Restaurants that are short of staff need a self-driving serving robot. It carries dishes from the kitchen to the tables and empties back, between guests and chairs.

The buyer makes service robots, and sells and leases them through dealers whose technicians work with hand tools. They must be able to change the battery without taking off any cover that guests see.

The robot keeps four tables' orders apart. Some customers will want three orders instead, each with 200 mm of height. Staff load it standing, and seated guests help themselves. It must notice legs, chairs and overhanging table tops, and find its place from reflective labels on the ceiling. It works indoors at 5 to 35 °C, has drinks spilled on it, and is wiped daily. It charges at a station or from a cord.

The maker has an assembly hall and a general workshop. The usual suppliers deliver forgings, castings, extrusions, mouldings, machined and sheet parts, coatings, electronics and standard components.

| Need | Target or limit |
|---|---|
| Volume | 3,000 a year |
| Load | 10 kg an order, 40 kg in all |
| Flat room for each of four orders | 300 wide × 350 deep, 150 mm clear above |
| Serving heights | between 300 and 1,000 mm |
| Size | 550 wide, 600 deep, 1,400 mm high at most |
| Mass, unloaded | 80 kg at most |
| Speed, loaded | 0.7 m/s or more |
| Stopping on the level | within 0.6 m |
| Floor | dry tile, slopes to 5°, sills to 8 mm |
| Supply | 48 V; 50 W rated; 13 h on a charge |
| Charging | 6 h at most |
| Level push at the display, empty | 70 N without falling |
| Hand leaning on any level's front edge | 250 N without lasting bend |
| Touch display | 10 inch or more |
| Emergency stop | ISO 13850 |

# The design

## What floor and guests ask of it

I plan for a robot of 63 kg. With 40 kg of dishes that is 103 kg, so I size on 110 kg, or 1,079 N.

- **Slope.** 5° takes 94 N, rolling about 16 N, and pulling away at 0.3 m/s² another 33 N. That is 143 N in all, or 5.9 N m on each of two 165 mm wheels.
- **Sill.** At an 8 mm edge the tyre's contact leans by arccos(74.5/82.5) = 25°. From rest this needs a friction of 0.48.
- **Hand.** 250 N at a front corner of the top tray is the worst case for the trays.
- **Push.** 70 N at the display, 1,177 mm up, loads the pillars and tries to tip the robot.

## Dishes above, weight below

Four trays stand at 341, 520, 699 and 878 mm. The battery sits low, over an opening in the floor plate, and the electronics sit on a deck above the wheels.

| Choice | Taken | Alternative | Why it loses |
|---|---|---|---|
| Tray support | a pillar at each side | one column behind | From the tray's rear edge the hand has a lever of 436 mm, or 109 N m. From the pillars' front bolts it has 281 mm, or 70 N m. |
| Wheel loading | linked arms | sprung drive wheels | Springs that press with 486 N for the full load leave an empty robot of 618 N only 132 N on its castors. |
| | | six wheels on a rigid base | With the front castors on an 8 mm sill, the tyres hang 4.6 mm above the floor. |
| Drive | motor in the hub | geared motor beside the wheel | Only 72 mm lie between the axle's inner end and the battery, and arm and loudspeaker use them. |

The pillars lean back, so the front half of the top tray is open to a hand from the side. The price is the top tray's long overhang.

## Six wheels that all stay down

On each side a rocker carries the front castor and the drive wheel. A lever carries the rear castor, and a shackle joins its tongue to the rocker. The pivots lie 88 mm before and behind the axle.

With the castors trailing, each tyre bears 0.68 of the front castor's load plus 0.93 of the rear one's. That gives the tyres about 45% of the weight at any load: 486 N of 1,079 N. The wheels' own weight comes on top. The rocker swings from −2.8° to +3.6°, so the tyre can drop 8 mm below the castors' line or rise 10 mm above it.

The arms turn on bonded rubber bushes, which need no grease. Rubber rings on a post end the swing. If the robot is pushed further, four rubber feet 14 mm above the floor catch it.

## Torque at the wheel

| Case | Needed per wheel | Available |
|---|---|---|
| 5° slope, pulling away | 5.9 N m | 7 N m rated |
| 8 mm sill from rest: the contact moves 35 mm towards the rocker's pivot, so the tyre bears about 310 N; 310 N × 35 mm | 11 N m | 18 N m peak |
| 0.8 m/s | 556°/s | 600°/s |

Should the loaded robot stand on its two tyres alone, each axle bears 540 N, 38 mm from its clamp. That makes 20.5 N m, or about 52 MPa in the flattened 16.9 mm shaft. The 6002 and 6003 bearings then share 540 N, which is small for them. An aluminium carrier and a steel cap clamp the flats.

## A hand on the top tray

The tray frame is one sheet, 3.04 mm thick, with side lips turned up. If the hand is at a corner, one side takes all 70 N m. With its bolt hole, that section has about 267 mm³, so the stress is 263 MPa. S235 would yield; S355 does not.

The frames are bolted to steel standoffs that reach through the pillars' plastic covers, so no bolt clamps plastic. A second set of standoffs allows three trays at 341, 580 and 819 mm.

## Seeing legs and table tops

A laser scanner looks out through a slot between 158 and 188 mm, over 216°. It sees legs but no table tops. So two level depth cameras look ahead, each turned 27° outward, and a third looks 4° to 60° upward. A camera in the head reads the ceiling labels. A contact strip behind the hollow rubber bumper is the last resort.

## Power, stop and leads

The battery holds 48 V × 14 Ah = 672 Wh. With 12 Ah, or 576 Wh, it would last only 11.5 h at 50 W. It charges through two contacts low at the rear, or through a socket between them. The stop button has two contacts. One makes the motor driver brake at 0.8 m/s², and the other cuts drive power after 1.2 s. The computers stay on.

Head power and the stop loop climb the right pillar, and data climbs the left. Both unplug in the pillars' tops. Each motor lead has a slack loop for the rocker's swing.

## What each family is made of

| Pieces | Material | Process and what it asks |
|---|---|---|
| Floor plate, deck, arms, uprights | S235 sheet, 3.04 to 6.35 mm | Laser and press brake, with no press tools at 3,000 a year. Bends are straight, and holes that must line up are drilled after bending. |
| Tray frames | S355 sheet | the same |
| Covers, trays, head | PC-ABS | Injection moulding suits the curved shells at this volume. It needs draft, walls near 3 mm and thin ribs. |
| Necks, wheel drums, side plates | aluminium A380 | Die-cast; bearing seats are turned afterwards. |
| Wheel carriers | aluminium 6061-T6 | milled from bar |
| Axles | steel C45 | turned, with ground seats |
| Tyres, bumper | NR, EPDM | Moulded; the tyre is vulcanised on to its drum. |
| Camera windows | tinted acrylic | laser cut |
| Service lid | aluminium 5052 | laser cut |

Motor windings, magnets, bearings, castors, battery, driver, computers, scanner, cameras and display are bought.

## Building it up, and getting back in

1. Posts, dock block and battery cradle go on the floor plate.
2. Each side's arms are built on a bench and lowered on to dowels. Motors and castors follow from below.
3. Front bridge, skirt, bumper, deck, end covers and electronics follow.
4. Then come the deck cover, uprights, service lid, inner covers and head.
5. The trays go in from the bottom up, and the side covers close the pillars.
6. Scanner and battery go in last, from below.

The battery comes out after four hatch screws. Motors also drop out downward, but their plugs lie under the service lid, so the lowest tray and its frame come off first.

## Does it meet the brief?

The holding brakes asked for below aren't yet in the model that follows. They must be in it before release.

| Target | Verdict |
|---|---|
| 40 kg, 10 kg an order | Met for drive torque; full-load running to be tested |
| Flat room | Met: 350 × 391 mm on the lowest tray, about 169 mm clear |
| Three orders, 200 mm | Met: about 229 mm |
| Serving heights | Met: 341 to 878 mm |
| Size | Met: about 500 × 527 × 1,266 mm |
| Mass | Met at 63 kg; adding up the pieces suggests nearer 69 kg, to be weighed |
| Speed | Met: 0.8 m/s |
| Stopping | Met on the level: 0.8²/(2 × 0.8) = 0.4 m, if sensors and driver respond within 0.2/0.8 = 0.25 s, which is to be measured |
| 5° slope | Driving met on dry tile; braking downhill needs a friction of about 0.4. Standing there without drive power **missed**: nothing holds the wheels |
| 8 mm sill | Travel and torque suffice; grip from rest to be tested |
| 48 V, 13 h at 50 W | 672/50 = 13.4 h, but keeping to 50 W isn't shown: the 12 V loads alone can take 12 × (2.5 + 1.3) = 46 W, before converter losses and motors. The holding brakes' draw must fit within the 50 W too, to be measured. If the average passes 672/13 = 51.7 W, the loads must shrink or the battery grow |
| Charging | Met with a 3 A charger: 14/3 = 4.7 h with the robot switched off, plus a short taper at the end. Left on at 50 W, the robot takes about 1 A of that, which makes 7 h: **missed**. That calls for a 4 A charger, still under the 5 A fuses: 14/(4 − 1) = 4.7 h |
| 70 N push | I estimate a fall at 85 N sideways, the weakest way. Pushed forward or back, the robot tilts on to its rubber feet from about 50 N. To be tested |
| 250 N hand | The frame holds at 263 MPa; standoffs and tray edge to be tested |
| Display | Met: 11.6 inch |
| 3,000 a year | Processes chosen for it; not costed |
| Noticing obstacles, finding its place, 5 to 35 °C | To be tested |
| ISO 13850 | On the level to be tested; on a slope **missed**, as the robot can creep on after a stop |
| Spills | Laps and a gasketed lid; to be tested |
| Daily wiping | Not shown: some cleaners crack stressed PC-ABS and acrylic, so the permitted ones must be found by test and listed in the instructions |
| Battery change | Met: from below, with the robot raised; only the hatch comes off. A stand that lifts 80 kg and holds it safely, with the hatch left free, must come with the robot; it isn't in the model yet |

Each of these weak spots needs an answer:

- Wet tile on a slope is beyond the tyres' grip. The brief asks for dry tile only, so the instructions keep the robot off a slope until it is wiped dry.
- The motors brake only electrically, so a robot without power can roll away. The controls therefore refuse to switch off on a slope. Each drive wheel also needs a spring-applied brake that closes when drive power goes, even after an emergency stop, with a hand release so that staff can still push the robot aside; room for both has to be found. To hold the full load on 5°, each brake needs at least 94 N × 0.0825 m / 2 = 3.9 N m.
- A guest who leans on the robot with full weight will topple it. No stance within 550 mm and 80 kg would prevent that, so a warning not to lean on it is printed on the touch glass, in the black border beside the display. The danger stays open: the buyer has yet to be asked whether a warning is enough.

design.py (build123d, millimetres) builds the pieces and their assembly, and ends with product, the parts list, where each made piece names the folder of its shop programs. Its other words: bodies: what moves as one, the first standing still; joins: how the copies of a body hold; joints: a tree, each at 0 in the pose drawn; stops: copies that meet at the end of a range; loops: pins that close a linkage; rolls: how it runs on the floor; cables: drawn only; order: each copy with the way it comes from, and how far; show: about six seconds of the product at work; along: threaded on before the wire is fixed; carries: the load of its use; yearly: how many are made in a year; spec: the ratings, loads, sizes and flows of such a product; drives: what moves each axis; tools: tool points with their payload; tolerances: datums, sizes and fits that matter, by piece. Part 1 of 4:

FILE: design.py
"""Restaurant serving robot: two drive wheels and four castors on load-sharing rockers, two leaning pillars, four trays and a screen head."""

import math
from functools import cache

from build123d import *


# ---- Covers
WALL = 3
SEAM = 0.3
GROOVE, GROOVE_DEPTH = 1.5, 0.8  # the seams that are moulded in
LAP, LAP_H, LAP_END = 1.35, 3, 195  # half laps under the deck cover and round the head: the upper piece lies outside, and sheds spills
DRAFT, PIN_DRAFT = 1, 0.6
CORNER_R, ROOT_R, STEP_R = 1.5, 0.8, 0.5  # inside corners: between walls, at the roots of ribs and bosses, and beside a screw's head or a gasket
LAND_INSET, FLANK_BULGE = 1, 8  # the base's covers end at the sides in a land 1 wide or more, and the bumper's ends open by 4 degrees
RIM_X = 218  # where the white sides meet the black middle
INNER_X = 209  # the pillars' inner faces
HEM_Z, TIP_Z = 33, 1107
# height, front edge, rear edge, crown above the rim, length of the shoulders
SIDE_ROWS = [
    (24, -196, 206, 28, 74),
    (110, -202, 210, 32, 78),
    (190, -201, 209, 32, 78),
    (250, -196, 201, 32, 72),
    (300, -188, 180, 32, 64),
    (345, -177, 162, 32, 56),
    (400, -160, 155, 32, 50),
    (480, -136, 157, 32, 46),
    (650, -82, 181, 32, 44),
    (860, -16, 211, 32, 42),
    (980, 22, 228, 32, 40),
    (1040, 45, 230, 31, 38),
    (1075, 68, 219, 22, 34),
    (1097, 93, 199, 13, 26),
    (1108, 120, 172, 7, 13),
]
SIDE_STATIONS = [24, 66, 110, 150, 190, 225, 260, 295, 330, 365, 400, 440, 480, 530, 590, 650, 720, 790, 860, 915, 960, 995, 1022, 1045, 1063, 1078, 1089, 1097, 1103, 1108]
ARCH_Y, ARCH_HALF, ARCH_RISE, ARCH_SEAM = 5, 100, 350, 3  # the seam round the wheel arch
COVER_SCREW_Z, COVER_SCREW_INSET, COVER_WELL_X = (420, 770, 1005), 27, 224
EDGE_SEAM_INSET, EDGE_SEAM_TOP = 18, 1078  # the seam behind the inner covers' front edge
COVER_PLAY, COVER_STRAY, COVER_MIDDLE_Z = 0.7, 0.005, 700  # the inner covers' holes grow with their distance from the middle, for shrinkage and heat
COLLAR, LEDGE, NECK_SEAT = (12, 1.8), (30, 1.8, 14), (2, 2.5, 10)  # on the inner covers: they lead in and carry frames and head until these are bolted
# height, how far the front and the rear bow out beyond the sides' edges
BOW_ROWS = [(16, 56, 47), (110, 55, 48), (190, 56, 49), (255, 58, 52), (340, 56, 52)]
SADDLE_TOP = 328
# depth, floor of the base's top, its half width, radius of its sides
SADDLE_ROWS = [(-275, 263, 215, 64), (-245, 270, 214, 60), (-200, 274, 212, 55), (-150, 275, INNER_X, 52), (100, 275, INNER_X, 52), (165, 274, INNER_X, 54), (210, 265, 213, 63), (275, 251, 216, 72)]
FRONT_SEAM, REAR_SEAM = (261, 232, 90), (245, 226, 80)  # floor, half width and radius of the seams under the deck cover
SLOT_Z0, SLOT_Z1, SLOT_END = 158, 188, -104  # lidar slot
BUMPER_Z0, BUMPER_Z1, BUMPER_OUT, BUMPER_END = 24, 72, 11, -172
BUMPER_STRIP_Z, BUMPER_STRIP = 48, (430, 12, 3)  # contact strip
# height, and how far the bumper's face falls back from its crown
BUMPER_ROWS = [(BUMPER_Z0, 6.5), (29, 3.4), (38, 0.9), (BUMPER_STRIP_Z, 0), (58, 0.9), (67, 3.4), (BUMPER_Z1, 7)]
BUMPER_WALL, BUMPER_RIB, BUMPER_GAP = 2.5, 4, 0.5  # the rib stands this far off the strip
SKIRT_RIB_X, SKIRT_RIB, SKIRT_RIB_Z = (-55, 0, 55), (1.4, 28), 80
FRONT_RIB_X, FRONT_RIB, FRONT_RIB_Z = 180, (1.4, 16), 208
REAR_LUG_X, REAR_LUG_Y, REAR_LUG = 205, 197, (13, 5.5, 12)  # under the floor plate: width, and how far tip and heel lie from the screw
REAR_STANDOFFS, REAR_STANDOFF_L, REAR_RIB, REAR_RIB_Z = [(83, 233), (-83, 233)], 30, (1.4, 7), 66  # they back the rear cover over its notch
DOCK_NOTCH_W, DOCK_NOTCH_Z = 222, 60
BUTTON_X, BUTTON_Z, BUTTON_Y, BUTTON_D = 110, 190, 252, 16  # power button
WINDOW_T, WINDOW_LAP = 2, 2.5
EYE_X, EYE_Y, EYE_Z, EYE_YAW, EYE = 136, -241, 210, 12, (74, 54, 26)  # side camera windows: wide below, wide above, high
NOSE_Y, NOSE_Z, NOSE = -247.5, 240, (138, 146, 30)  # centre camera window
MASK_SEAM = [(80, 266), (84, 229), (168, 229), (204, 268), (222, 306)]  # over each side window, from the middle outward
BOSS_D, PILOT_D, SMALL_PILOT_D = 7, 2.9, 2.4  # for 3.5 and 2.9 thread-forming screws
WELL_D, WELL_BORE, WELL_FLOOR = 14, 9, 2.5

# ---- Trays
TRAY_W, BASE_TRAY_W, TRAY_D, TRAY_R, TRAY_Y = 417, 380, 436, 62, -5
TRAY_PITCH = 179
TRAY_Z = [341 + k * TRAY_PITCH for k in range(4)]
NOTCH_W, NOTCH_D, NOTCH_RAMP = 150, 15, 26
SKIRT, LIP, SIDE_LIP = 8, 2, 17
SIDE_LIP_FROM, SIDE_LIP_TO, SIDE_LIP_RAMP = -140, 160, 52
RIM_W, RIM_WALL, PAD_T = 12, 2.4, 2
RIM_R = RIM_WALL / 2  # in the hollow rim, and at the foot of the dish
TRAY_SCREWS = [(x, y) for x in (-130, 130) for y in (-165, 165)]

# ---- Head: across, up the face, and back from the glass
HEAD_TILT = 26
FACE = Plane((0, 72, 1177), (-1, 0, 0), (0, math.cos(math.radians(HEAD_TILT)), -math.sin(math.radians(HEAD_TILT))))
GLASS, GLASS_R, LCD = (372, 188, 1.5), 50, (268, 160, 6)
GLASS_TAPE, GLASS_PLAY, TAPE_CLEAR = 0.6, 1, 2  # the glass floats on foam tape, with room all round, while the bezel shrinks and grows; the tape keeps clear of the display
HEAD_JOINT = 32
BEZEL_RIM = HEAD_JOINT + LAP_H
# depth, half width, bottom, top, radius of the lower and of the upper corners
BEZEL_ROWS = [(0, 190, -97, 97, 54, 54), (4, 199, -101, 102, 59, 59), (15, 207, -104.5, 107.5, 63, 63), (BEZEL_RIM + 1, 211.5, -107, 112, 65, 65)]
SHELL_ROWS = [(HEAD_JOINT - 2, 209, -106, 108, 64, 64), (48, 208, -95, 112, 62, 58), (72, 207, -81, 114, 60, 48), (100, 206, -63, 110, 57, 40), (128, 204, -43, 96, 52, 35), (148, 200, -21, 76, 42, 31), (159, 192, 1, 54, 23, 21), (162, 180, 15, 40, 11, 11)]
SCOOP_W, SCOOP_Y, SCOOP_Z, SCOOP_WALL = 204, 170, 1243, 38  # the shelf in the head's top
SKY_X, SKY_Y, SKY_D, SKY_WINDOW, SKY_WINDOW_Y = -56, 183, 20, (190, 32, 1.5), 180  # the ceiling camera stands at the shelf's rear, and looks past the bezel
SKY_LAMP_X, SKY_LAMP_D = 26, 14  # the holes for its two infrared lamps
CREASE_W, CREASE_Z = 260, 1172  # across the head's back
CHIN_PADS, CHIN_PAD_D, CHIN_PAD_H = [(76, 48), (-34, 12)], 19, 2  # under the bezel: place and width of each
STOP_Z, STOP_Y, STOP_SEAT, STOP_HOLE = 1207, 202, 42, 22.3  # seat of the 22 mm stop button
NECK_Y, NECK_END = 144, 163
# across, half depth, bottom, top, radius of the lower and of the upper corners
NECK_ROWS = [(INNER_X + 1, 50, 1030, 1104, 44, 24), (196, 46, 1041, 1103.5, 38, 20), (183, 40, 1055, 1103, 29, 15), (171, 33, 1071, 1102.5, 17, 11), (NECK_END, 28, 1082, 1102, 9, 9)]
NECK_PLAY = 0.2  # the head comes down freely between the pillars, and its bolts draw them in
NECK_SCREW_Z, NECK_SCREW_PITCH, NECK_POST_L = 1092, 30, 40  # two steel standoffs clamp each neck to the head beam, and take the bolts from the upright
NECK_PAD = (11, INNER_X - NECK_PLAY - NECK_POST_L - NECK_END)
NECK_SLOT = (16, 12, 3)  # its bush passes an RJ45 plug, 11.7 x 8, and the head connector
NECK_CABLE_Z, PILLAR_HOLE_D = 1060, 38  # the head's leads lie coiled in the necks, and two fingers draw them out through this window
NECK_SCREWS = [(NECK_Y + s * NECK_SCREW_PITCH / 2, NECK_SCREW_Z) for s in (1, -1)]

# ---- Chassis
CLEAR = {3: 3.4, 3.5: 4, 4: 4.5, 5: 5.5, 6: 6.6}
DOWEL, DOWEL_PRESS, DOWEL_SLIP, DOWEL_DEPTH = (5, 12), 4.98, 5.03, 8  # ISO 2338, and its two reamed holes
PIN_POSITION = 0.045  # the zone that those holes lie in: the jigs of mating pieces are bored together, and have hardened bushes
EDGE_BREAK = 0.3  # on the cut edges of floor plate, battery hatch and service lid, which a hand meets
CLINCH_NUTS = {4: (5.4, 0.9, 7.9, 2), 6: (8.7, 0.9, 11, 4), 8: (10.5, 1.4, 12.7, 5.5)}  # self-clinching nuts by thread: shank and its length, body and its height
STANDOFF_SIZES = {3: (5.5, 6, "brass"), 4: (7, 6, "brass"), 5: (8, 8, "zinc steel")}  # hexagon standoffs by thread: flats, stud and metal
SLEEVE_D, SLEEVE_L, TRAY_SLEEVE_L = 7.1, 6, 8  # self-clinching M5 standoffs: they reach through the inner covers, so no bolt clamps plastic
FLOOR_Z, FLOOR_T, FLOOR, FLOOR_BOW = 34, 6.35, (474, 496, 110), 1050  # its edge lies 1 behind the skirt, and takes the bumper's blows
FLOOR_TOP = FLOOR_Z + FLOOR_T
PLATE_T, PLATE_R = 4.76, 5  # deck, rockers and levers
FRAME_T, FRAME_R = 3.04, 3.2  # uprights, head beam, front bridge and brackets
TRAY_FRAME_R = 4.6  # tray frames: as thick as the uprights, in a harder steel
LIGHT_T, LIGHT_R = 2.28, 2  # battery cradle
POST_D, POST_L, POST_THREAD = 16, 150, 14
DECK_Z = FLOOR_TOP + POST_L
DECK_TOP = DECK_Z + PLATE_T
BRIDGE_POST_L, BRIDGE_Y, BRIDGE_TONGUE, BRIDGE_TAB_Y, BRIDGE_TAB_X = 80, (-110, -156), 100, 234, 232
BRIDGE_Z = FLOOR_TOP + BRIDGE_POST_L
BRIDGE_TOP = BRIDGE_Z + FRAME_T
SIDE_SCREW_Y, SIDE_SCREW_Z, SKIRT_SCREW_X, SKIRT_SCREW_Z, TAB_EDGE = 128, 87, 88, 60, 8
BRACKET, BRACKET_HOLES = (28, 30), [(-19, 8), (-19, -8)]  # for the side covers' rear screws: its foot and width
FRONT_SCREW_X, FRONT_SCREW_Z, NOSE_SCREW_X, NOSE_SCREW_Z, REAR_SCREW_X, REAR_SCREW_Z = 170, 240, 56, 212, 78, 222
SIGNS = (1, -1)
CORNERS = [(sx, sy) for sx in SIGNS for sy in SIGNS]
POSTS = [(sx * 192, sy * 97) for sx, sy in CORNERS] + [(s * 55, 186) for s in SIGNS]  # the last two prop the floor plate's tail, which carries the rear feet
BRIDGE_POSTS = [(sx * x, y) for sx in SIGNS for x, y in ((214, -122), (62, -212))]
FOOT, FOOT_SEAT, FEET = (25, 21, 20), 5.6, [(sx * 24, sy * 230) for sx, sy in CORNERS]  # 14 above the floor: they catch a robot that is pushed too hard
WEB_X = INNER_X + WALL  # the uprights' inner faces
DECK_FRONT_Y, DECK_NOSE_Y, DECK_TAB_Y, DECK_FLANGE, DECK_FLANGE_Z = -204, -228, 226, (-128, 110), 260  # the flanges run past the corner posts
FRONT_TAB_Y, NOSE_TAB_Y = (y - PLATE_T - PLATE_R for y in (DECK_FRONT_Y, DECK_NOSE_Y))
FRONT_SCREWS = [(s * x, y, z) for s in SIGNS for x, y, z in ((FRONT_SCREW_X, FRONT_TAB_Y, FRONT_SCREW_Z), (NOSE_SCREW_X, NOSE_TAB_Y, NOSE_SCREW_Z))]
UPRIGHT_BOLTS = [(y, z) for y in (-108, -60, 52) for z in (218, 248)]
RISER_Y, RISER_Z, RISER_D = -4, 234, 24  # cable way into the pillars
UPRIGHT_Z0, UPRIGHT_Z1, UPRIGHT_TOP, UPRIGHT_FLANGE = 200, 1010, 1100, 20
UPRIGHT_FRONT, UPRIGHT_REAR = (-144, 78), (71, 186)  # the web's edges at its foot and at the flanges' top
TRAY_BOLT_RISE = 5.5
TRAY_BOLT_Y = [(58 - 50 * k, 150 - 26 * k) for k in (3, 2, 1, 0)]
TRAY_BOLTS = [(y, z + TRAY_BOLT_RISE) for z, pair in zip(TRAY_Z, TRAY_BOLT_Y) for y in pair]
SPARE_BOLTS = [(y, z + TRAY_BOLT_RISE) for z, k in ((580, 1), (819, 2)) for y in (TRAY_BOLT_Y[k + 1][0], TRAY_BOLT_Y[k][1])]  # the three-tray layout, which takes 2 mm washers
FRAME_Y0, FRAME_Y1, FRAME_LIP, FRAME_END, FRAME_PLAY = -142, 160, 13.5, 22, 0.2
FRAME_X = WEB_X + FRAME_T - TRAY_SLEEVE_L - FRAME_PLAY  # the frames pass 2 clear of the inner covers; the bolts draw their sides on to the standoffs
FRAME_UNDER = -PAD_T - WALL - FRAME_T  # below the tray's surface
FRAME_WINDOW_W, FRAME_WINDOWS = 340, [(-90, 0), (28, 112)]
DECK_COVER_POSTS, DECK_COVER_POST_L = [*[(sx * 148, y) for sx in SIGNS for y in (152, -6, -164)], (0, 152), (0, -182)], 75
LEDGE_Z = DECK_TOP + DECK_COVER_POST_L
LID, LID_Y, LID_T = (324, 362, 16), -15, 1.9
LID_OPENING = [(116, -183), (152, -136), (152, 144)]  # its right half: a straight driver reaches every screw of boards, driver and computer
GASKET, GASKET_GROOVE, SEAL_WASHER = (6, 3), (7, 2), (4.3, 9, 0.8)  # the lid's gasket is squeezed by a third
CLIPS, CLIP_BORE, CLIP_RISE = [(10, 385), (104, 860)], 9, 7.2  # hold the cables in the pillars
GROMMETS, GROMMET_D = [(118, 0), (-118, 0), (0, -108), (0, 184)], 30
COUPLER, CONNECTOR, CONNECTOR_Y, CONNECTOR_Z = (18, 18, 36), (9.7, 11, 25), 165, 975  # the head is unplugged in the pillars' tops

# ---- Wheel units: along the axle, from the middle of the tread outward
TRACK, WHEEL_D, TYRE_W, TREAD_BLOCKS = 410, 165, 45, 30
AXLE_Z = WHEEL_D / 2
DRUM_D, DRUM_BORE, DRUM_MOUTH, DRUM_FLOOR, DRUM_END, DRUM_SCREW_R = 133, 121, -19, 18, 21.5, 63.5
DRUM_DRAFT, DRUM_BEAD, DRUM_CHAMFER = 0.5, (1.5, 4), 2  # the tyre is moulded round the bead at the mouth, and over the chamfer
STACK_Z0, STACK_Z1, STATOR_D, STATOR_BORE, AIR_GAP, SLOTS, POLES = -11, 13, 108.8, 18, 0.6, 27, 30
OUTER_BEARING, OUTER_BEARING_Z = (15, 32, 9), 8  # 6002
INNER_BEARING, INNER_BEARING_Z = (17, 35, 10), -23  # 6003
COLLAR_D, COLLAR_Z, AXLE_END, AXLE_CLAMP_D, AXLE_FLATS, AXLE_BORE = 21, 0, -68, 16.9, 14, 8
LEAD_D, LEAD_Z, LEAD_SLANT = 6.5, -16, 45  # the cores' slanting way out of the bore, and where it crosses the axis
SPOT_D, SPOT_RUN = 7, 11  # the spot face that its drill starts on, and how far it lies from that crossing
JOURNAL_PLAY, END_FLOAT, SEAT_PRESS, STATOR_PRESS, GLUE_GAP = 0.012, 0.2, 0.02, 0.04, 0.1  # the standing journals g6, the turning seats N7
DRUM_SEAT, PLATE_SEAT = OUTER_BEARING[1] - SEAT_PRESS, INNER_BEARING[1] - SEAT_PRESS
DRUM_INSIDE, DRUM_BOSS_D, DRUM_RECESS_D, DRUM_RIBS, DRUM_SCREWS, DRUM_THREAD = 119.3, 40, 26, 6, 6, 8
PLATE_D, PLATE_BOSS_D, PLATE_HOLE_D, SIDE_PLATE_T, SPIGOT_D, SPIGOT_H, HUB_Z = 132.6, 44, 25, 3.5, DRUM_BORE - 0.04, 2, -25.5
ENCODER_RING, ENCODER_Z = (43, 54, 4), -17
ENCODER_PILOT = ENCODER_RING[0] - 0.04  # turned in one chucking with the bearing's seat
END_TURNS, HALL_ANGLE, HALL_SLOTS = 3.5, 260, 3  # three slots are 240 electrical degrees

# ---- Running gear of the right side
# The rocker carries the front castor and the drive wheel, the lever the rear castor, and a shackle hangs the lever's tongue on the rocker.
# So the tyres bear close to half of the weight, empty or loaded, and no spring lifts the robot off its castors.
ARM_X, ARM_W, ARM_END, CHEEK_Z, CHEEK_RUN = 133, 78, 214, 78, 44  # both arms are channels: their middle, inner width and far end, the cheeks' edge and its run up from the pivot
ARM_IN, ARM_OUT = (ARM_X + s * (ARM_W / 2 + PLATE_T) for s in (-1, 1))  # the cheeks' outer faces
CASTOR_Y, CASTOR_H, CASTOR_D, CASTOR_W, CASTOR_TRAIL, CASTOR_WELL, WELL_MOUTH = 172, 100, 75, 25, 24, 136, (100, 188)  # a wheel sweeps 124 across
CASTOR_PLATE, CASTOR_HOLES, KING_PIN_HOLE = (67, 77, 2.5), (51.5, 61.5), 32
ARM_TOP = CASTOR_H + PLATE_T
PIVOT_Y, PIVOT_RISE, PIVOT_HOLE, PIVOT_EYE = 88, 30, 10.2, 16
PIVOT_Z = FLOOR_TOP + PIVOT_RISE
PIVOT_BLOCK, BLOCK_SCREW_X, BLOCK_DOWEL_X, BLOCK_THREAD = (70, 32, 46), 27, 14, 12
PIVOT_BUSH, PIVOT_PRESS = (10.1, 15, 24), 0.04  # bore, inner sleeve and outside; its rubber twists, so nothing slides or needs grease
PIVOT_SLEEVE_L = ARM_W - 0.5  # the inner sleeve slips between the coated cheeks, and its bolt draws them on to its ends
PIVOTS = [(sx * ARM_X, sy * PIVOT_Y) for sx, sy in CORNERS]
SHACKLE_Y, SHACKLE_Z, SHACKLE_W, SHACKLE_T, SHACKLE_HOLE, TONGUE_W = -12, (87, 60), 18, 7.94, 6.1, 20
SHACKLE_BUSH, SHACKLE_BORE, SHACKLE_SCREW = (8.04, 7.5, 15, 1), 10, (8, 10, 11, 13, 5.5)  # bore, length, flange and wall; ISO 7379: shoulder and its length, thread, head and its height
ROCKER_CHEEK_END, ROCKER_TAIL = (0, -16), (131, 6, 66)  # where its inner and outer cheek end; its tail's inner edge, root and end
CAP, CAP_PITCH, CAP_GAP, CAP_THREAD = (28, 48, 9.53), 30, 0.3, 14
CAP_Z = AXLE_Z - AXLE_FLATS / 2  # the cap's top
CARRIER_Z = CAP_Z + CAP_GAP  # the gap lets the cap squeeze the axle
CARRIER, CARRIER_X, CARRIER_THREAD = (30, 68, CASTOR_H - CARRIER_Z), 152, 14
CARRIER_SCREWS, CARRIER_DOWELS = ([(x, s * 27) for s in SIGNS] for x in (-7, 7))
DROOP, BUMP = -2.8, 3.6  # the rocker's swing, in degrees: the tyre drops 8 below the castors, and rises 10 above them
STOP_AT, STOP_RING, STOP_PIN_D, STOP_SLOT, STOP_WASHER = (149, 51), (11.8, 22, 5), 12, (18, 14), (6.4, 18, 1.6)

# ---- Electrics
BATTERY, CRADLE_W, CRADLE_SCREWS = (130, 170, 100), 100, [(sx * 84, sy * 34) for sx, sy in CORNERS]
BATTERY_WAY, PLUG_BAY, BATTERY_SOCKET_Z = (133, 220), (92, 150), 17  # the bay's width and rear edge: room for a hand at the battery's plug
HATCH, HATCH_Y = (140, 300, 20), 20
HATCH_SCREWS = [(sx * 40, HATCH_Y + sy * 140) for sx, sy in CORNERS]
FOAM, FOAM_Y = (110, 20, 9), 60  # squeezed to the floor plate's thickness
SPEAKER, SPEAKER_X, SPEAKER_PITCH = (32, 70, 18), 118, 82
LIDAR_Y, LIDAR_POST_L, LIDAR_PITCH, LIDAR_FOOT, LIDAR_BODY, LIDAR_TURRET = -185, 10, 50, (60, 60, 3), (58, 24), (54, 32)
LIDAR_POSTS = [(sx * LIDAR_PITCH / 2, LIDAR_Y + sy * LIDAR_PITCH / 2) for sx, sy in CORNERS]
LIDAR_PLATE, LIDAR_WAY, LIDAR_LEAD_WAY = (88, 60), 3, 20  # lidar and plate drop out through bridge and floor, with this much room all round, and more for the lead
LIDAR_PLATE_SCREWS = [(sx * 39, LIDAR_Y + sy * 20) for sx, sy in CORNERS]
STRIP_LEAD_X = -50
GUIDE_POSTS, GUIDE_POST_L = [(sx * x, y) for sx in SIGNS for x, y in ((72, -165), (192, -148))], 30
GUIDE_Z = BRIDGE_TOP + GUIDE_POST_L
GUIDE_WALL = [(-240, -101), (-30, -146), (30, -146), (240, -101)]  # leaves the lidar 216 degrees
BOARD_T, BOARD_R, BOARD_POST_L, BOARD_EDGE = 1.6, 3, 10, 5
LIGHT_BOARD, LIGHT_Y, LIGHT_SCREW_X, LIGHT_GAP = (280, 18), -227, (-120, -40, 40, 120), 9
POWER_BOARD, POWER_AT = (140, 120), (82, 82)
CONTROL_BOARD, CONTROL_AT = (90, 60), (-85, 85)
# plugs, from the middle of their boards
POWER_PLUGS = {"battery": (-38, 50), "driver": (-18, -30), "brake": (-12, -45), "socket": (-62, 22), "dock": (-62, 37), "button": (-40, -50), "stop": (44, -33), "logic": (29, -33), "head": (63, -6), "computer": (16, -33), "control": (-63, -8.5)}
CONTROL_PLUGS = {"supply": (39, 0), "bus": (20, -24), "computer": (0, -18), "light": (-20, -24), "bumper": (-39, 0)}
LIGHT_PLUG = (-80, 3)
DRIVER, DRIVER_AT, DRIVER_HOLES = (97, 150, 31), (82, -105), (60, 140)
COMPUTER, COMPUTER_AT, COMPUTER_HOLES = (124, 110, 38), (-88, -100), (114, 80)
RESISTOR, RESISTOR_AT, RESISTOR_HOLES, RESISTOR_FOOT, RESISTOR_BODY, RESISTOR_TAGS = (65.5, 47.5, 24), (-80, 146), (35, 37), 3.6, 27, 88  # the brake resistor: the deck is its heat sink
CASE_INSET = 10  # the room for a unit's screws
CAMERA, CAMERA_BASE, CAMERA_PITCH, CAMERA_FOOT = (42, 16, 16), 22, 32, 9  # each sees 86 x 56 degrees
CAMERA_YAW, CAMERA_AT = 27, (114, -219)  # the side cameras look level, and cover 140 degrees together
CAMERA_TILT, RAMP_L, RAMP_SEAT = 32, 44, 28  # the centre one looks up at table tops, 4 to 60 degrees
DOCK, DOCK_Y, DOCK_WALL, DOCK_SETBACK = (148, 30, 16), 235, 2.5, 10
CONTACT_X, CONTACT, CONTACT_T, CONTACT_R, CONTACT_PITCH = 44, (50, 22, 14), 0.76, 0.8, 30
CONTACT_TAB, TAB_NECK, TAB_Y, RECEPTACLE = (6.3, 8), 10, -16, (8.6, 3.4, 10, 4.4, 21)  # DIN 46244 tab, 6.3 x 0.8: the charging current passes no screw and no plastic
BEAM_Z, BEAM_HALF_H, BEZEL_SCREWS = 18, 84, [(sx * 146, sy * 68) for sx, sy in CORNERS]
SHELL_SCREW_X, SHELL_SCREW_Z, SHELL_TAB_Y = 138, (1142, 1196), 200
SHELL_HOLE = 3.6  # ISO 273 coarse for M3: it takes up the scatter of the shell's shrinkage
SHELL_SCREWS = [(s * SHELL_SCREW_X, SHELL_TAB_Y, z) for s in SIGNS for z in SHELL_SCREW_Z]
SKY_CAMERA, SKY_PITCH, SKY_SEAT_Z, SKY_SEAT_L = (22, 26, 20), 32, 1217, 81
SCREEN_BOARD, SCREEN_BOARD_AT = (130, 76), (0, -22)
SOCKET_Z = 7


# ---- Shapes that several pieces share
UP = (Align.CENTER, Align.CENTER, Align.MIN)
DOWN = (Align.CENTER, Align.CENTER, Align.MAX)
X, Y, Z = Vector(1, 0, 0), Vector(0, 1, 0), Vector(0, 0, 1)


def slope(degrees):
    return math.tan(math.radians(degrees))


def block(x0, x1, y0, y1, z0, z1):
    return Solid.make_box(x1 - x0, y1 - y0, z1 - z0, Plane((x0, y0, z0)))


def peg(at, way, d, length, draft=0):
    """A round peg or hole from a point along a direction; a draft widens it on its way."""
    plane = Plane(at, z_dir=way)
    return Solid.make_cone(d / 2, d / 2 + length * slope(draft), length, plane) if draft else Solid.make_cylinder(d / 2, length, plane)


def boss(at, way, length=45):
    """A boss for a thread-forming screw, cored from its mouth to the wall."""
    return peg(at, way, BOSS_D, length, PIN_DRAFT) - peg(at, way, PILOT_D, length, -PIN_DRAFT)


def well(at, way, length=40):
    """The sleeve round a sunk screw, from its seat out to the wall."""
    return peg(at, way, WELL_D, length, DRAFT)


def well_bore(at, way, hole, length=40):
    """The room for a sunk screw's head and shank."""
    return peg(Vector(at) + way * WELL_FLOOR, way, WELL_BORE, length, DRAFT) + peg(Vector(at) - way, way, hole, WELL_FLOOR + 2)


def bend(plane, a, b, angle, thickness, radius):
    """Bends the sheet that lies on a plane along its edge a to b, with the sheet on the left; gives the flange's plane, with y away from the bend."""
    a, b, up = plane.from_local_coords(a), plane.from_local_coords(b), plane.z_dir
    run = (a - b).normalized()
    axis = Axis(a + up * (thickness + radius if angle > 0 else -radius), run if angle > 0 else -run)
    edge = Face(Wire.make_polygon([a, b, b + up * thickness, a + up * thickness]))
    add(Solid.revolve(edge, abs(angle), axis))
    middle, top = (Vertex(p).rotate(axis, abs(angle)).center() for p in ((a + b) / 2, (a + b) / 2 + up))
    return Plane(middle, run, top - middle)


def flange(plane, a, b, angle, thickness, radius, length, corner=3):
    """A plain flange with round corners; its length is the flat beyond the bend."""
    leg = bend(plane, a, b, angle, thickness, radius)
    with BuildSketch(leg) as outline:
        Rectangle(math.dist(a, b), length, align=(Align.CENTER, Align.MIN))
        if corner:
            fillet(outline.vertices().group_by(Axis.Y)[-1], corner)
    extrude(outline.sketch, thickness, dir=leg.z_dir)
    return leg


def along(rows, at):
    """The row at a place between the given ones, on curves that never overshoot them."""
    k = max(0, min(sum(r[0] <= at for r in rows) - 1, len(rows) - 2))
    h = rows[k + 1][0] - rows[k][0]
    t = (at - rows[k][0]) / h

    def rate(j, i):
        near = rows[max(j - 1, 0):j + 2]
        rates = [(b[i] - a[i]) / (b[0] - a[0]) for a, b in zip(near, near[1:])]
        return 2 * rates[0] * rates[-1] / (rates[0] + rates[-1]) if rates[0] * rates[-1] > 0 else 0

    return [(1 + 2 * t) * (1 - t) ** 2 * rows[k][i] + t * (1 - t) ** 2 * h * rate(k, i) + t * t * (3 - 2 * t) * rows[k + 1][i] + t * t * (t - 1) * h * rate(k + 1, i) for i in range(1, len(rows[0]))]


def side_row(z, wall=0):
    """Front edge, rear edge, crown and shoulder of the side at a height, drawn in by a wall."""
    front, rear, crown, shoulder = along(SIDE_ROWS, z)
    lean = [math.hypot(1, b - a) for a, b in zip(along(SIDE_ROWS, z - 1), (front, rear, crown))]
    return front + wall * lean[0], rear - wall * lean[1], crown - wall * lean[2], shoulder - wall / 2


def crowned(z, wall=0):
    """A level section of the right side: two shoulders and a softly crowned face."""
    front, rear, crown, shoulder = side_row(z, wall)
    foot = RIM_X - 1
    half = [(0, 0), (0.8, 0.35 * shoulder), (1.05, 0.7 * shoulder), (1, shoulder), (1, (shoulder + (rear - front) / 2) / 2)]
    half = [(foot + (crown + 1) * rise, run) for rise, run in half]
    curve = Edge.make_bezier(*[(x, front + run, z) for x, run in half], *[(x, rear - run, z) for x, run in half[::-1]])
    return Wire([curve, Edge.make_line(curve @ 1, curve @ 0)])


@cache
def side_body(wall=0):
    """The right side as one solid, or the room inside it."""
    stations = [*SIDE_STATIONS[:-2], TIP_Z - WALL - 1] if wall else SIDE_STATIONS
    return Solid.make_loft([crowned(z, wall) for z in stations])


def pillar_outline(x, inset, foot):
    """The pillar seen from the side, drawn in all round; less so at its tip."""
    stations = [foot, *[z for z in SIDE_STATIONS if SADDLE_TOP + 10 < z < TIP_Z - 5]]
    rows = [(z, *side_row(z, min(inset, WALL / 2 + inset / 4 + (TIP_Z - z) / 8))) for z in stations]
    tip = (x, sum(SIDE_ROWS[-1][1:3]) / 2, TIP_Z - min(inset, WALL / 2 + inset / 8))
    curve = Edge.make_spline([*[(x, front, z) for z, front, *_ in rows], tip, *[(x, rear, z) for z, _, rear, *_ in rows[::-1]]])
    return Wire([curve, Edge.make_line(curve @ 1, curve @ 0)])


def cover_screws():
    """Where the inner and the outer cover of a pillar are screwed together."""
    return [(y, z) for z in COVER_SCREW_Z for y in side_row(z, COVER_SCREW_INSET)[:2]]


def bowed(z, wall=0):
    """A level section of the base between the sides: a bowed front and rear with round corners."""
    curves = []
    for edge, bow, way in zip(along(SIDE_ROWS, z), along(BOW_ROWS, z), (-1, 1)):
        half = [(RIM_X + 2, -2 - 1.35 * wall), (RIM_X - 30, 0.85 * bow - wall), (RIM_X - 70, 1.02 * bow - wall), (RIM_X - 150, 1.03 * bow - wall)]
        curves.append(Edge.make_bezier(*[(way * x, edge + way * d, z) for x, d in half], *[(-way * x, edge + way * d, z) for x, d in half[::-1]]))
    flank = lambda a, b: Edge.make_bezier(a, (a + b) / 2 + X * math.copysign(2 * FLANK_BULGE, a.X), b)
    return Wire([curves[0], flank(curves[0] @ 1, curves[1] @ 0), curves[1], flank(curves[1] @ 1, curves[0] @ 0)])


@cache
def base_body(wall=0):
    """The base between the sides as one solid, or the room inside it."""
    low, high = BOW_ROWS[0][0], BOW_ROWS[-1][0]
    return Solid.make_loft([bowed(low + (high - low) * k / 12, wall) for k in range(13)])


@cache
def between_lands():
    """What lies between the side edges of the base's front and rear, right across the robot."""
    low, high = BOW_ROWS[0][0], BOW_ROWS[-1][0]
    rows = [(z, *along(SIDE_ROWS, z)) for z in (low + (high - low) * k / 12 for k in range(13))]
    front, rear = (Edge.make_spline([(-300, row[k] + s * LAND_INSET, row[0]) for row in rows]) for k, s in ((1, 1), (2, -1)))
    return Solid.extrude(Face(Wire([front, Edge.make_line(front @ 1, rear @ 1), rear, Edge.make_line(rear @ 0, front @ 0)])), X * 600)


def trough(y, floor, half, radius):
    """A U across the robot, with slightly open sides."""
    top = SADDLE_TOP + 70
    flare = (top - floor - radius) * 0.05
    side = lambda s: [Edge.make_bezier((s * (half - radius), y, floor), (s * (half - 0.4 * radius), y, floor), (s * (half - 0.03 * radius), y, floor + 0.4 * radius), (s * half, y, floor + radius)),
                      Edge.make_line((s * half, y, floor + radius), (s * (half + flare), y, top))]
    return Wire([Edge.make_line((radius - half, y, floor), (half - radius, y, floor)), *side(1), Edge.make_line((half + flare, y, top), (-half - flare, y, top)), *side(-1)])


@cache
def saddle(wall=0):
    """The room above the base's top, grown by a wall."""
    first, last = SADDLE_ROWS[0][0], SADDLE_ROWS[-1][0]
    rows = [(y, *along(SADDLE_ROWS, y)) for y in (first + (last - first) * k / 22 for k in range(23))]
    return Solid.make_loft([trough(y, floor - wall, half + wall * 0.85, radius + wall) for y, floor, half, radius in rows])


def above_seam(seam, y0, y1, gap=0):
    """What lies above a U-shaped seam, between two depths."""
    floor, half, radius = seam
    return Solid.extrude(Face(trough(y0, floor - gap, half + gap, radius + gap)), (0, y1 - y0, 0))


def below_seam(seam, way):
    """The room for a front or rear cover, with its lip: the inner half of its wall stands up behind the deck cover's edge."""
    y0, y1 = sorted((way * 140, way * 300))
    lip = (base_body(LAP + SEAM) & block(-LAP_END, LAP_END, y0, y1, seam[0] - 10, SADDLE_TOP)) - above_seam(seam, y0 - 1, y1 + 1, SEAM - LAP_H)
    return (base_body() & block(SEAM - RIM_X, RIM_X - SEAM, y0, y1, HEM_Z if way > 0 else SLOT_Z1, SADDLE_TOP)) - above_seam(seam, y0 - 1, y1 + 1, SEAM) + lip


def oblong(plane, middle, half, low, high, lower_r, upper_r):
    """An oblong on a plane, with one radius at its lower corners and one at its upper."""
    with BuildSketch(plane) as outline:
        with Locations((middle, (low + high) / 2)):
            Rectangle(2 * half, high - low)
        lower, upper = outline.vertices().group_by(Axis.Y)
        fillet(lower, lower_r)
        fillet(outline.vertices().group_by(Axis.Y)[-1], upper_r)
    return outline.sketch.face().outer_wire()


def head_loft(rows, plane, wall=0, first=0, last=0):
    """A body of the head, lofted back from the glass, or the room inside it; first and last shift its ends."""
    wires = []
    for k, (depth, half, low, high, lower_r, upper_r) in enumerate(rows):
        a, b = rows[max(k - 1, 0)], rows[min(k + 1, len(rows) - 1)]
        steep = [math.atan2(b[i] - a[i], b[0] - a[0]) for i in (1, 2, 3)]
        depth += wall * math.sin((steep[0] - steep[1] + steep[2]) / 3) + first * (k == 0) + last * (k == len(rows) - 1)
        side, bottom, top = (wall * max(math.cos(s), 0.45) for s in steep)
        wires.append(oblong(plane.offset(depth), 0, half - side, low + bottom, high - top, lower_r - side, upper_r - side))
    return Solid.make_loft(wires)


def neck_loft(wall=0, end=0):
    """The right neck, lofted inward from the pillar, or the room inside it; end shifts its inner end."""
    return Solid.make_loft([oblong(Plane.YZ.offset(x + end * (x == NECK_END)), NECK_Y, half - wall, low + 1.3 * wall, high - wall, lower_r - 1.2 * wall, upper_r - wall) for x, half, low, high, lower_r, upper_r in NECK_ROWS])


def tray_outline(width, inset, z):
    """A tray from above, with the notch in its front edge."""
    with BuildSketch(Plane.XY.offset(z)) as outline:
        RectangleRounded(width - 2 * inset, TRAY_D - 2 * inset, TRAY_R - inset)
        front, mouth = inset - TRAY_D / 2, NOTCH_W / 2 + inset / 4
        Polygon((-mouth, front), (mouth, front), (mouth - NOTCH_RAMP, front + NOTCH_D), (NOTCH_RAMP - mouth, front + NOTCH_D), align=None, mode=Mode.SUBTRACT)
        notch = [v for v in outline.vertices() if abs(v.X) < mouth + 1 and v.Y < 0]
        fillet([v for v in notch if v.Y < front + 1], 32 - inset)
        fillet([v for v in outline.vertices() if abs(v.X) < mouth and abs(v.Y - front - NOTCH_D) < 1e-6], 18 + inset)
    return outline.sketch.face()


def tray_loft(width, inset, low, high, draft):
    """A tray's outline from one height to another, leaning in by a draft."""
    return Solid.make_loft([tray_outline(width, inset, low).outer_wire(), tray_outline(width, inset + (high - low) * slope(draft), high).outer_wire()], ruled=True)


def dish(width, inset, floor, radius):
    """A tray's hollow, or its underside, with a round foot."""
    body = tray_loft(width, inset, floor, SIDE_LIP + 2, -6)
    return body.fillet(radius, body.edges().group_by(Axis.Z)[0])


def under_rim(drop=0):
    """What lies under the top of a tray's rim, which is low at both ends and high along the sides."""
    end, low, high = TRAY_D / 2 + 5, LIP - drop, SIDE_LIP - drop
    with BuildSketch(Plane.YZ) as side:
        Polygon((-end, -40), (end, -40), (end, low), (SIDE_LIP_TO + SIDE_LIP_RAMP * 0.75, low), (SIDE_LIP_TO, high), (SIDE_LIP_FROM, high), (SIDE_LIP_FROM - SIDE_LIP_RAMP, low), (-end, low), align=None)
        fillet([v for v in side.vertices() if abs(v.X) < end - 1], 16)
    return Solid.extrude(side.sketch.face().translate(-X * TRAY_W), X * 2 * TRAY_W)


def window_outline(plane, size, grow=0):
    """A camera window: a trapezium with round corners."""
    below, above, high = size
    with BuildSketch(plane) as outline:
        Polygon((-below / 2 - grow, -high / 2 - grow), (below / 2 + grow, -high / 2 - grow), (above / 2 + grow, high / 2 + grow), (-above / 2 - grow, high / 2 + grow), align=None)
        fillet(outline.vertices(), 7 + grow)
    return outline.sketch.face()


def window_planes():
    """The backs of the three window frames, looking out, each with its window's size."""
    eyes = [(Plane((s * EYE_X, EYE_Y, EYE_Z), (1, s * slope(EYE_YAW), 0), (s * slope(EYE_YAW), -1, 0)), EYE) for s in SIGNS]
    return [*eyes, (Plane((0, NOSE_Y, NOSE_Z), X, -Y), NOSE)]


def window_prism(at, size, grow):
    """A window's outline drawn through the front wall, wider toward the outside."""
    return Solid.make_loft([window_outline(Plane(at + Y * d, X, -Y), size, grow - d * slope(1.5 * DRAFT)).outer_wire() for d in (14, -30)], ruled=True)


def camera_planes():
    """The backs of the three depth cameras, at their middles, looking out: two on upright tabs of the deck, and one on its ramp."""
    sides = [Plane((s * CAMERA_AT[0], CAMERA_AT[1], EYE_Z), (1, s * slope(CAMERA_YAW), 0), (s * slope(CAMERA_YAW), -1, 0)) for s in SIGNS]
    ramp = Plane((0, DECK_FRONT_Y, DECK_TOP + PLATE_R), X, (0, -1, slope(CAMERA_TILT)))
    return [*sides, ramp.shift_origin(ramp.from_local_coords((0, CAMERA[1] / 2 - PLATE_R))).offset(RAMP_SEAT)]


def groove(plane, points, radius):
    """The band of a moulded seam on a plane: straight runs with round corners."""
    with BuildSketch(plane) as band:
        with BuildLine():
            FilletPolyline(*points, radius=radius)
            offset(amount=GROOVE / 2)
        make_face()
    return band.sketch.face()


def grid(at, pitch):
    return [(at[0] + sx * pitch[0] / 2, at[1] + sy * pitch[1] / 2) for sx, sy in CORNERS]


def board_holes(size, at=(0, 0)):
    """One in each corner; the power board has two more, half way along."""
    middle = [(at[0], at[1] + s * (size[1] / 2 - BOARD_EDGE)) for s in SIGNS if size == POWER_BOARD]
    return grid(at, (size[0] - 2 * BOARD_EDGE, size[1] - 2 * BOARD_EDGE)) + middle


def meeting(body, *others):
    """The edges that cutting others out of a body has left on the part at hand."""
    on = lambda point, solid: solid.shell().distance_to(point) < 1e-3
    return [edge for edge in edges() if any(on(edge @ 0.5, other) for other in others) and on(edge @ 0.5, body)]


def moulding(skin, core):
    """A moulded piece: its outer body less the room that the mould's core takes."""
    with BuildPart() as piece:
        add(skin)
        add(core, mode=Mode.SUBTRACT)
    return piece.part


# ---- Covers
@cache
def side_cover_skin():
    with BuildPart() as skin:
        add(side_body())
        with BuildSketch(Plane.YZ.offset(RIM_X - 2)) as trim:  # hem, the corner over the bumper, lidar slot and tip
            Polygon((BUMPER_END + 14, HEM_Z), (300, HEM_Z), (300, TIP_Z), (-300, TIP_Z), (-300, SLOT_Z1), (SLOT_END, SLOT_Z1), (SLOT_END, SLOT_Z0 + 10), (SLOT_END - 50, SLOT_Z0), (-300, SLOT_Z0),
                    (-300, BUMPER_Z1 + 1), (BUMPER_END + 1, BUMPER_Z1 + 1), align=None)
            fillet([v for v in trim.vertices() if abs(v.X) < 250], 6)
        extrude(amount=40, taper=DRAFT, mode=Mode.INTERSECT)
        with BuildSketch(Plane.YZ.offset(RIM_X + 10), mode=Mode.PRIVATE) as arch:
            with Locations((ARCH_Y, HEM_Z)):
                Ellipse(ARCH_HALF, ARCH_RISE)
                Ellipse(ARCH_HALF - ARCH_SEAM, ARCH_RISE - ARCH_SEAM, mode=Mode.SUBTRACT)
        add(Solid.extrude(arch.sketch.face(), X * 30) - side_body().translate(-X), mode=Mode.SUBTRACT)
        add([well_bore((BRIDGE_TAB_X, s * SIDE_SCREW_Y, SIDE_SCREW_Z), X, CLEAR[4]) for s in SIGNS], mode=Mode.SUBTRACT)
    return skin.part


@cache
def side_cover_core():
    with BuildPart() as core:
        add(side_body(WALL))
        add(block(RIM_X - 60, RIM_X + SEAM, -300, 300, -30, TIP_Z + 60))
        add([boss((COVER_WELL_X, y, z), X) for y, z in cover_screws()], mode=Mode.SUBTRACT)
        add([well((BRIDGE_TAB_X, s * SIDE_SCREW_Y, SIDE_SCREW_Z), X) for s in SIGNS], mode=Mode.SUBTRACT)
    return core.part


@cache
def make_side_cover_right():
    return moulding(side_cover_skin(), side_cover_core())


def make_side_cover_left():
    with BuildPart() as cover:
        add(mirror(make_side_cover_right(), Plane.YZ, mode=Mode.PRIVATE))
    return cover.part


@cache
def inner_cover_skin():
    with BuildPart() as skin:
        add(Solid.make_loft([pillar_outline(x, inset, SADDLE_TOP - 8) for x, inset in ((RIM_X + 1, 0), (INNER_X + 3.5, 3.5), (INNER_X, 12))]))
        with BuildSketch(Plane.XZ):  # the lower edge, with its draft
            Polygon((INNER_X - 2, SADDLE_TOP + 2 * SEAM), (INNER_X - 2, SADDLE_TOP - 20), (RIM_X + 4, SADDLE_TOP - 20), (RIM_X + 4, SADDLE_TOP + SEAM), align=None)
        extrude(amount=300, both=True, mode=Mode.SUBTRACT)
        add([well((COVER_WELL_X, y, z), -X, COVER_WELL_X - INNER_X - 1) for y, z in cover_screws()])
        add([well_bore((COVER_WELL_X, y, z), -X, CLEAR[3.5]) for y, z in cover_screws()], mode=Mode.SUBTRACT)
        with BuildSketch(Plane.YZ.offset(INNER_X)):  # the seam behind the front edge
            with BuildLine():
                heights = [SADDLE_TOP - 8, *[z for z in SIDE_STATIONS if SADDLE_TOP + 10 < z <= EDGE_SEAM_TOP]]
                near, far = (Spline(*[(side_row(z, EDGE_SEAM_INSET + s * GROOVE / 2)[0], z) for z in heights]) for s in SIGNS)
                Line(near @ 0, far @ 0)
                Line(near @ 1, far @ 1)
            make_face()
        extrude(amount=GROOVE_DEPTH, both=True, mode=Mode.SUBTRACT)
        add([peg((INNER_X - COLLAR[1], y, z), X, COLLAR[0], COLLAR[1] + 1, 35) for y, z in TRAY_BOLTS])
        with BuildSketch(Plane.YZ.offset(INNER_X)):  # ledges
            with Locations(*[(y, z - TRAY_BOLT_RISE + FRAME_UNDER - LEDGE[1] / 2) for y, z in TRAY_BOLTS]):
                Rectangle(*LEDGE[:2])
        extrude(amount=-LEDGE[2], taper=PIN_DRAFT)
        _, half, low, high, lower_r, upper_r = NECK_ROWS[0]
        wide, proud, rise = NECK_SEAT
        with BuildSketch(Plane.YZ.offset(INNER_X)):  # the neck's seat
            for grow, mode in ((wide, Mode.ADD), (0, Mode.SUBTRACT)):
                add(Face(oblong(Plane.XY, NECK_Y, half + grow, low - grow, high, lower_r + grow, upper_r)), mode=mode)
            with Locations((NECK_Y, low)):
                Rectangle(2 * half, 2 * rise, mode=Mode.INTERSECT)
        extrude(amount=-proud)
        add([peg((INNER_X - 3, y, z), X, SLEEVE_D + COVER_PLAY + round(COVER_STRAY * abs(z - COVER_MIDDLE_Z), 1), 8) for y, z in TRAY_BOLTS + SPARE_BOLTS + NECK_SCREWS], mode=Mode.SUBTRACT)
        add(peg((INNER_X - 1, NECK_Y, NECK_CABLE_Z), X, PILLAR_HOLE_D + 2, 6), mode=Mode.SUBTRACT)
    return skin.part


@cache
def inner_cover_core():
    with BuildPart() as core:
        add(Solid.make_loft([pillar_outline(x, inset, SADDLE_TOP - 12) for x, inset in ((RIM_X + 2, 2.6), (WEB_X + 2.5, 5.6), (WEB_X, 12.5))]))
        add(block(RIM_X - SEAM, RIM_X + 60, -300, 300, SADDLE_TOP - 60, TIP_Z + 60))
        add([well((COVER_WELL_X, y, z), -X) for y, z in cover_screws()], mode=Mode.SUBTRACT)
    return core.part


@cache
def make_inner_cover_right():
    return moulding(inner_cover_skin(), inner_cover_core())


def make_inner_cover_left():
    with BuildPart() as cover:
        add(mirror(make_inner_cover_right(), Plane.YZ, mode=Mode.PRIVATE))
    return cover.part


def lid_outline(grow=0):
    with BuildSketch() as outline:
        with Locations((0, LID_Y)):
            RectangleRounded(LID[0] + 2 * grow, LID[1] + 2 * grow, LID[2] + grow)
    return outline.sketch.face()


def lid_band(outer, inner, z):
    """A band round the lid's edge, between two outlines."""
    return Face(lid_outline(outer).outer_wire(), [lid_outline(inner).outer_wire()]).translate(Z * z)

@cache
def deck_cover_skin():
    with BuildPart() as skin:
        add(base_body())
        with BuildSketch(Plane.XY.offset(REAR_SEAM[0] - 10)):
            Rectangle(2 * RIM_X + 1, 600)
        extrude(amount=SADDLE_TOP - REAR_SEAM[0] + 10, taper=0.75 * DRAFT, mode=Mode.INTERSECT)
        add(saddle(), mode=Mode.SUBTRACT)
        extrude(lid_outline(0.5).translate(Z * (LEDGE_Z + WALL)), 10, taper=-DRAFT, mode=Mode.SUBTRACT)  # the service lid's seat, gasket groove and opening
        channel = Solid.extrude(lid_band(0.5, -GASKET_GROOVE[0], LEDGE_Z + WALL), -Z * GASKET_GROOVE[1])
        add(channel.fillet(STEP_R, channel.edges().group_by(Axis.Z)[0]), mode=Mode.SUBTRACT)
        with BuildSketch(Plane.XY.offset(LEDGE_Z - 1)) as opening:
            Polygon(*LID_OPENING, *[(-x, y) for x, y in LID_OPENING[::-1]], align=None)
            fillet(opening.vertices(), 6)
            circles(DECK_COVER_POSTS, 2 * BOSS_D)
        extrude(amount=WALL + 2, mode=Mode.SUBTRACT)
        add([peg((x, y, LEDGE_Z - 1), Z, CLEAR[4], WALL + 2) for x, y in DECK_COVER_POSTS], mode=Mode.SUBTRACT)
    return skin.part


@cache
def deck_cover_core():
    with BuildPart() as ledge:
        extrude(lid_outline(WALL).translate(Z * (LEDGE_Z - GASKET_GROOVE[1])), 14, taper=-DRAFT)
        extrude(lid_outline(-GASKET_GROOVE[0] - 2).translate(Z * LEDGE_Z), -GASKET_GROOVE[1], mode=Mode.SUBTRACT)
        fillet(ledge.edges(Select.LAST).group_by(Axis.Z)[-1], CORNER_R)
    with BuildPart() as core:
        add([base_body(WALL), between_lands()])
        add(saddle(WALL), mode=Mode.SUBTRACT)
        fillet([edge for edge in meeting(saddle(WALL), base_body(WALL)) if abs(edge.center().Y) > 140], CORNER_R)
        add(ledge, mode=Mode.SUBTRACT)
        fillet(meeting(saddle(WALL), ledge.solid()), CORNER_R)
        for seam, y0, y1 in ((FRONT_SEAM, -320, -140), (REAR_SEAM, 130, 320)):
            add(block(-280, 280, y0, y1, 180, SADDLE_TOP + 5) - above_seam(seam, y0 - 1, y1 + 1))
            add((base_body(LAP) & block(-LAP_END - 1, LAP_END + 1, y0, y1, 180, SADDLE_TOP)) - above_seam(seam, y0 - 1, y1 + 1, -LAP_H))  # the rebate for the lip
    return core.part


def make_deck_cover():
    return moulding(deck_cover_skin(), deck_cover_core())


@cache
def front_cover_skin():
    with BuildPart() as skin:
        add(below_seam(FRONT_SEAM, -1))
        add([window_prism(plane.origin, size, 0) for plane, size in window_planes()], mode=Mode.SUBTRACT)
        add([Solid.extrude(groove(Plane.XZ.offset(300), [(s * x, z) for x, z in MASK_SEAM], 10), Y * 150) - base_body(GROOVE_DEPTH) for s in SIGNS], mode=Mode.SUBTRACT)
    return skin.part


@cache
def front_cover_core():
    with BuildPart() as core:
        add([base_body(WALL), between_lands()])
        add([boss(at, -Y) for at in FRONT_SCREWS], mode=Mode.SUBTRACT)
        add([window_prism(plane.origin, size, WINDOW_LAP).split(plane, Keep.TOP) for plane, size in window_planes()], mode=Mode.SUBTRACT)  # window frames
        with BuildSketch(Plane.XZ.offset(SEAM - FRONT_TAB_Y)):  # the ribs pass a knock at the corners on to the deck's tabs
            with Locations(*[(s * FRONT_RIB_X, FRONT_RIB_Z) for s in SIGNS]):
                Rectangle(*FRONT_RIB)
        extrude(amount=25, taper=-PIN_DRAFT, mode=Mode.SUBTRACT)
    return core.part


def make_front_cover():
    return moulding(front_cover_skin(), front_cover_core())


@cache
def front_skirt_skin():
    with BuildPart() as skin:
        add(base_body() & block(SEAM - RIM_X, RIM_X - SEAM, -300, -150, BUMPER_Z0, SLOT_Z0))
        add([well_bore((s * SKIRT_SCREW_X, -BRIDGE_TAB_Y, SKIRT_SCREW_Z), -Y, CLEAR[4]) for s in SIGNS], mode=Mode.SUBTRACT)  # behind the bumper
        add(peg((STRIP_LEAD_X, -300, BUMPER_STRIP_Z), Y, 6, 100), mode=Mode.SUBTRACT)  # the contact strip's lead
    return skin.part


@cache
def front_skirt_core():
    with BuildPart() as core:
        add([base_body(WALL), between_lands()])
        wells = [well((s * SKIRT_SCREW_X, -BRIDGE_TAB_Y, SKIRT_SCREW_Z), -Y) for s in SIGNS]
        add(wells, mode=Mode.SUBTRACT)
        fillet(meeting(base_body(WALL), *wells), CORNER_R)
        with BuildSketch(Plane.XZ.offset(BRIDGE_TAB_Y + SEAM)):  # the ribs pass a blow on to the front bridge
            with Locations(*[(x, SKIRT_RIB_Z) for x in SKIRT_RIB_X]):
                RectangleRounded(*SKIRT_RIB, STEP_R)
        ribs = extrude(amount=25, taper=-PIN_DRAFT, mode=Mode.SUBTRACT)
        fillet(meeting(base_body(WALL), *ribs.solids()), ROOT_R)
    return core.part


def make_front_skirt():
    return moulding(front_skirt_skin(), front_skirt_core())


def rear_lugs():
    """They lie under the floor plate, with their heels on its edge, and are screwed from below."""
    wide, tip, heel = REAR_LUG
    grow = lambda y, past: (y - REAR_LUG_Y - past) * slope(PIN_DRAFT)
    section = lambda x, y: Wire.make_polygon([(x + s * (wide / 2 + grow(y, 0)), y, z) for s, z in ((1, FLOOR_Z + grow(y, heel)), (-1, FLOOR_Z + grow(y, heel)), (-1, FLOOR_Z - WALL - grow(y, 0)), (1, FLOOR_Z - WALL - grow(y, 0)))])
    return [Solid.make_loft([section(s * REAR_LUG_X, y) for y in (REAR_LUG_Y - tip, 300)], ruled=True) for s in SIGNS]


@cache
def rear_cover_skin():
    with BuildPart() as skin:
        add(below_seam(REAR_SEAM, 1))
        with BuildSketch(Plane.XZ.offset(-300)) as notch:  # for the dock's contacts
            Polygon((-DOCK_NOTCH_W / 2 - 14, HEM_Z - 8), (DOCK_NOTCH_W / 2 + 14, HEM_Z - 8), (DOCK_NOTCH_W / 2 - 8, DOCK_NOTCH_Z), (8 - DOCK_NOTCH_W / 2, DOCK_NOTCH_Z), align=None)
            fillet(notch.vertices().group_by(Axis.Y)[-1], 14)
        extrude(amount=100, mode=Mode.SUBTRACT)
        half = (REAR_LUG[0] + 1) / 2
        add([block(x - half, x + half, y - REAR_LUG[1], 300, FLOOR_Z - WALL - 0.5, FLOOR_Z) & base_body() for x, y in lug_screws()])  # the wall comes down to the lugs
        add(peg((BUTTON_X, BUTTON_Y, BUTTON_Z), Y, BUTTON_D + 5, 10, 5), mode=Mode.SUBTRACT)  # the power button's seat
        add(peg((BUTTON_X, BUTTON_Y - 5, BUTTON_Z), Y, BUTTON_D + 0.2, 10), mode=Mode.SUBTRACT)
    return skin.part


@cache
def rear_cover_core():
    with BuildPart() as core:
        add([base_body(WALL), between_lands()])
        add([boss((s * REAR_SCREW_X, DECK_TAB_Y, REAR_SCREW_Z), Y) for s in SIGNS] + rear_lugs(), mode=Mode.SUBTRACT)
        add(peg((BUTTON_X, BUTTON_Y - WALL, BUTTON_Z), Y, BUTTON_D + 9, 10, 5), mode=Mode.SUBTRACT)
        with BuildSketch(Plane.XZ.offset(-REAR_STANDOFFS[0][1] - 4.5)):  # the ribs pass a blow on to the standoffs
            with Locations(*[(x, REAR_RIB_Z) for x, _ in REAR_STANDOFFS]):
                Rectangle(*REAR_RIB)
        extrude(amount=-20, taper=-PIN_DRAFT, mode=Mode.SUBTRACT)
    return core.part


def lug_screws():
    return [(s * REAR_LUG_X, REAR_LUG_Y) for s in SIGNS]


def make_rear_cover():
    with BuildPart() as cover:
        add(moulding(rear_cover_skin(), rear_cover_core()))
        add([peg((x, y, FLOOR_Z), -Z, CLEAR[4], WALL + 1) for x, y in lug_screws()], mode=Mode.SUBTRACT)
    return cover.part


def bumper_loft(rows, wall=0):
    """The bumper as one solid, or the room inside it."""
    front, bow = along(SIDE_ROWS, BUMPER_Z1)[0], along(BOW_ROWS, BUMPER_Z1)[0]
    sections = []
    for z, back in rows:
        out = BUMPER_OUT - back - wall
        half = [(RIM_X + 16 + out / 2 - wall, BUMPER_END), (RIM_X + out + wall / 2, front - 0.9 * bow - out), (RIM_X - 55, front - 1.08 * bow - out), (RIM_X - 150, front - bow - out)]
        curve = Edge.make_bezier(*[(-x, y, z) for x, y in half], *[(x, y, z) for x, y in half[::-1]])
        sections.append(Wire([curve, Edge.make_line(curve @ 1, curve @ 0)]))
    return Solid.make_loft(sections)


@cache
def bumper_skin():
    return bumper_loft(BUMPER_ROWS)


@cache
def bumper_core():
    """The bumper is hollow between two lands."""
    wide, _, thick = BUMPER_STRIP
    with BuildPart() as core:
        add(bumper_loft(BUMPER_ROWS[1:-1], BUMPER_WALL))
        add(block(-wide / 2, wide / 2, -300, -100, BUMPER_STRIP_Z - BUMPER_RIB / 2, BUMPER_STRIP_Z + BUMPER_RIB / 2) - base_body(-thick - BUMPER_GAP), mode=Mode.SUBTRACT)
        add(base_body(-0.1))
        add(block(-300, 300, BUMPER_END - SEAM, -100, -30, 120))
    return core.part


def make_bumper():
    return moulding(bumper_skin(), bumper_core())


def guide_wall(z, lean):
    """What lies in front of the slot's back wall."""
    return Wire.make_polygon([*[(x, y + lean, z) for x, y in GUIDE_WALL], (GUIDE_WALL[-1][0], -300, z), (GUIDE_WALL[0][0], -300, z)])


@cache
def make_light_guide():
    """The slot's floor and back wall, lit blue from below."""
    top, foot, rise = SLOT_Z1 + 1, GUIDE_Z + WALL, SLOT_Z1 + 1 - GUIDE_Z - WALL
    with BuildPart() as guide:
        with BuildSketch(Plane.XY.offset(GUIDE_Z)):
            side = Face(crowned(GUIDE_Z, WALL + 1)).translate(-Z * GUIDE_Z)
            add([Face(bowed(GUIDE_Z, WALL + 1)).translate(-Z * GUIDE_Z), side, side.mirror(Plane.YZ)])
            add(Face(guide_wall(0, WALL)), mode=Mode.INTERSECT)
            with Locations((0, LIDAR_Y)):
                Circle(LIDAR_BODY[0] / 2 + 1.5, mode=Mode.SUBTRACT)
            with Locations(*GUIDE_POSTS):
                Circle(CLEAR[4] / 2, mode=Mode.SUBTRACT)
        extrude(amount=WALL)
        lean = rise * slope(DRAFT)
        ends = Solid.make_loft([Wire.make_polygon([(sx * half, y, z) for sx, y in ((-1, -200), (1, -200), (1, 0), (-1, 0))]) for z, half in ((foot - 1, GUIDE_WALL[-1][0] - 1), (top + 1, GUIDE_WALL[-1][0] - 2))])
        behind, before = (Solid.make_loft([guide_wall(foot, a), guide_wall(top, b)], ruled=True) for a, b in ((WALL, WALL - lean), (0, lean)))
        add((behind - before.fillet(CORNER_R, [edge for edge in before.edges().group_by(Axis.Z)[0] if edge.center().Y > LIDAR_Y])) & ends)
        add([peg((x, LIGHT_Y, GUIDE_Z - LIGHT_GAP), Z, 6, LIGHT_GAP, DRAFT) for x in LIGHT_SCREW_X])
        fillet(guide.edges(Select.LAST).group_by(Axis.Z)[-1], ROOT_R)
        add([peg((x, LIGHT_Y, GUIDE_Z - LIGHT_GAP), Z, SMALL_PILOT_D, LIGHT_GAP, -PIN_DRAFT) for x in LIGHT_SCREW_X], mode=Mode.SUBTRACT)
    return guide.part


def window(size):
    with BuildPart() as pane:
        extrude(window_outline(Plane.XY, size, WINDOW_LAP + 1), -WINDOW_T)
    return pane.part
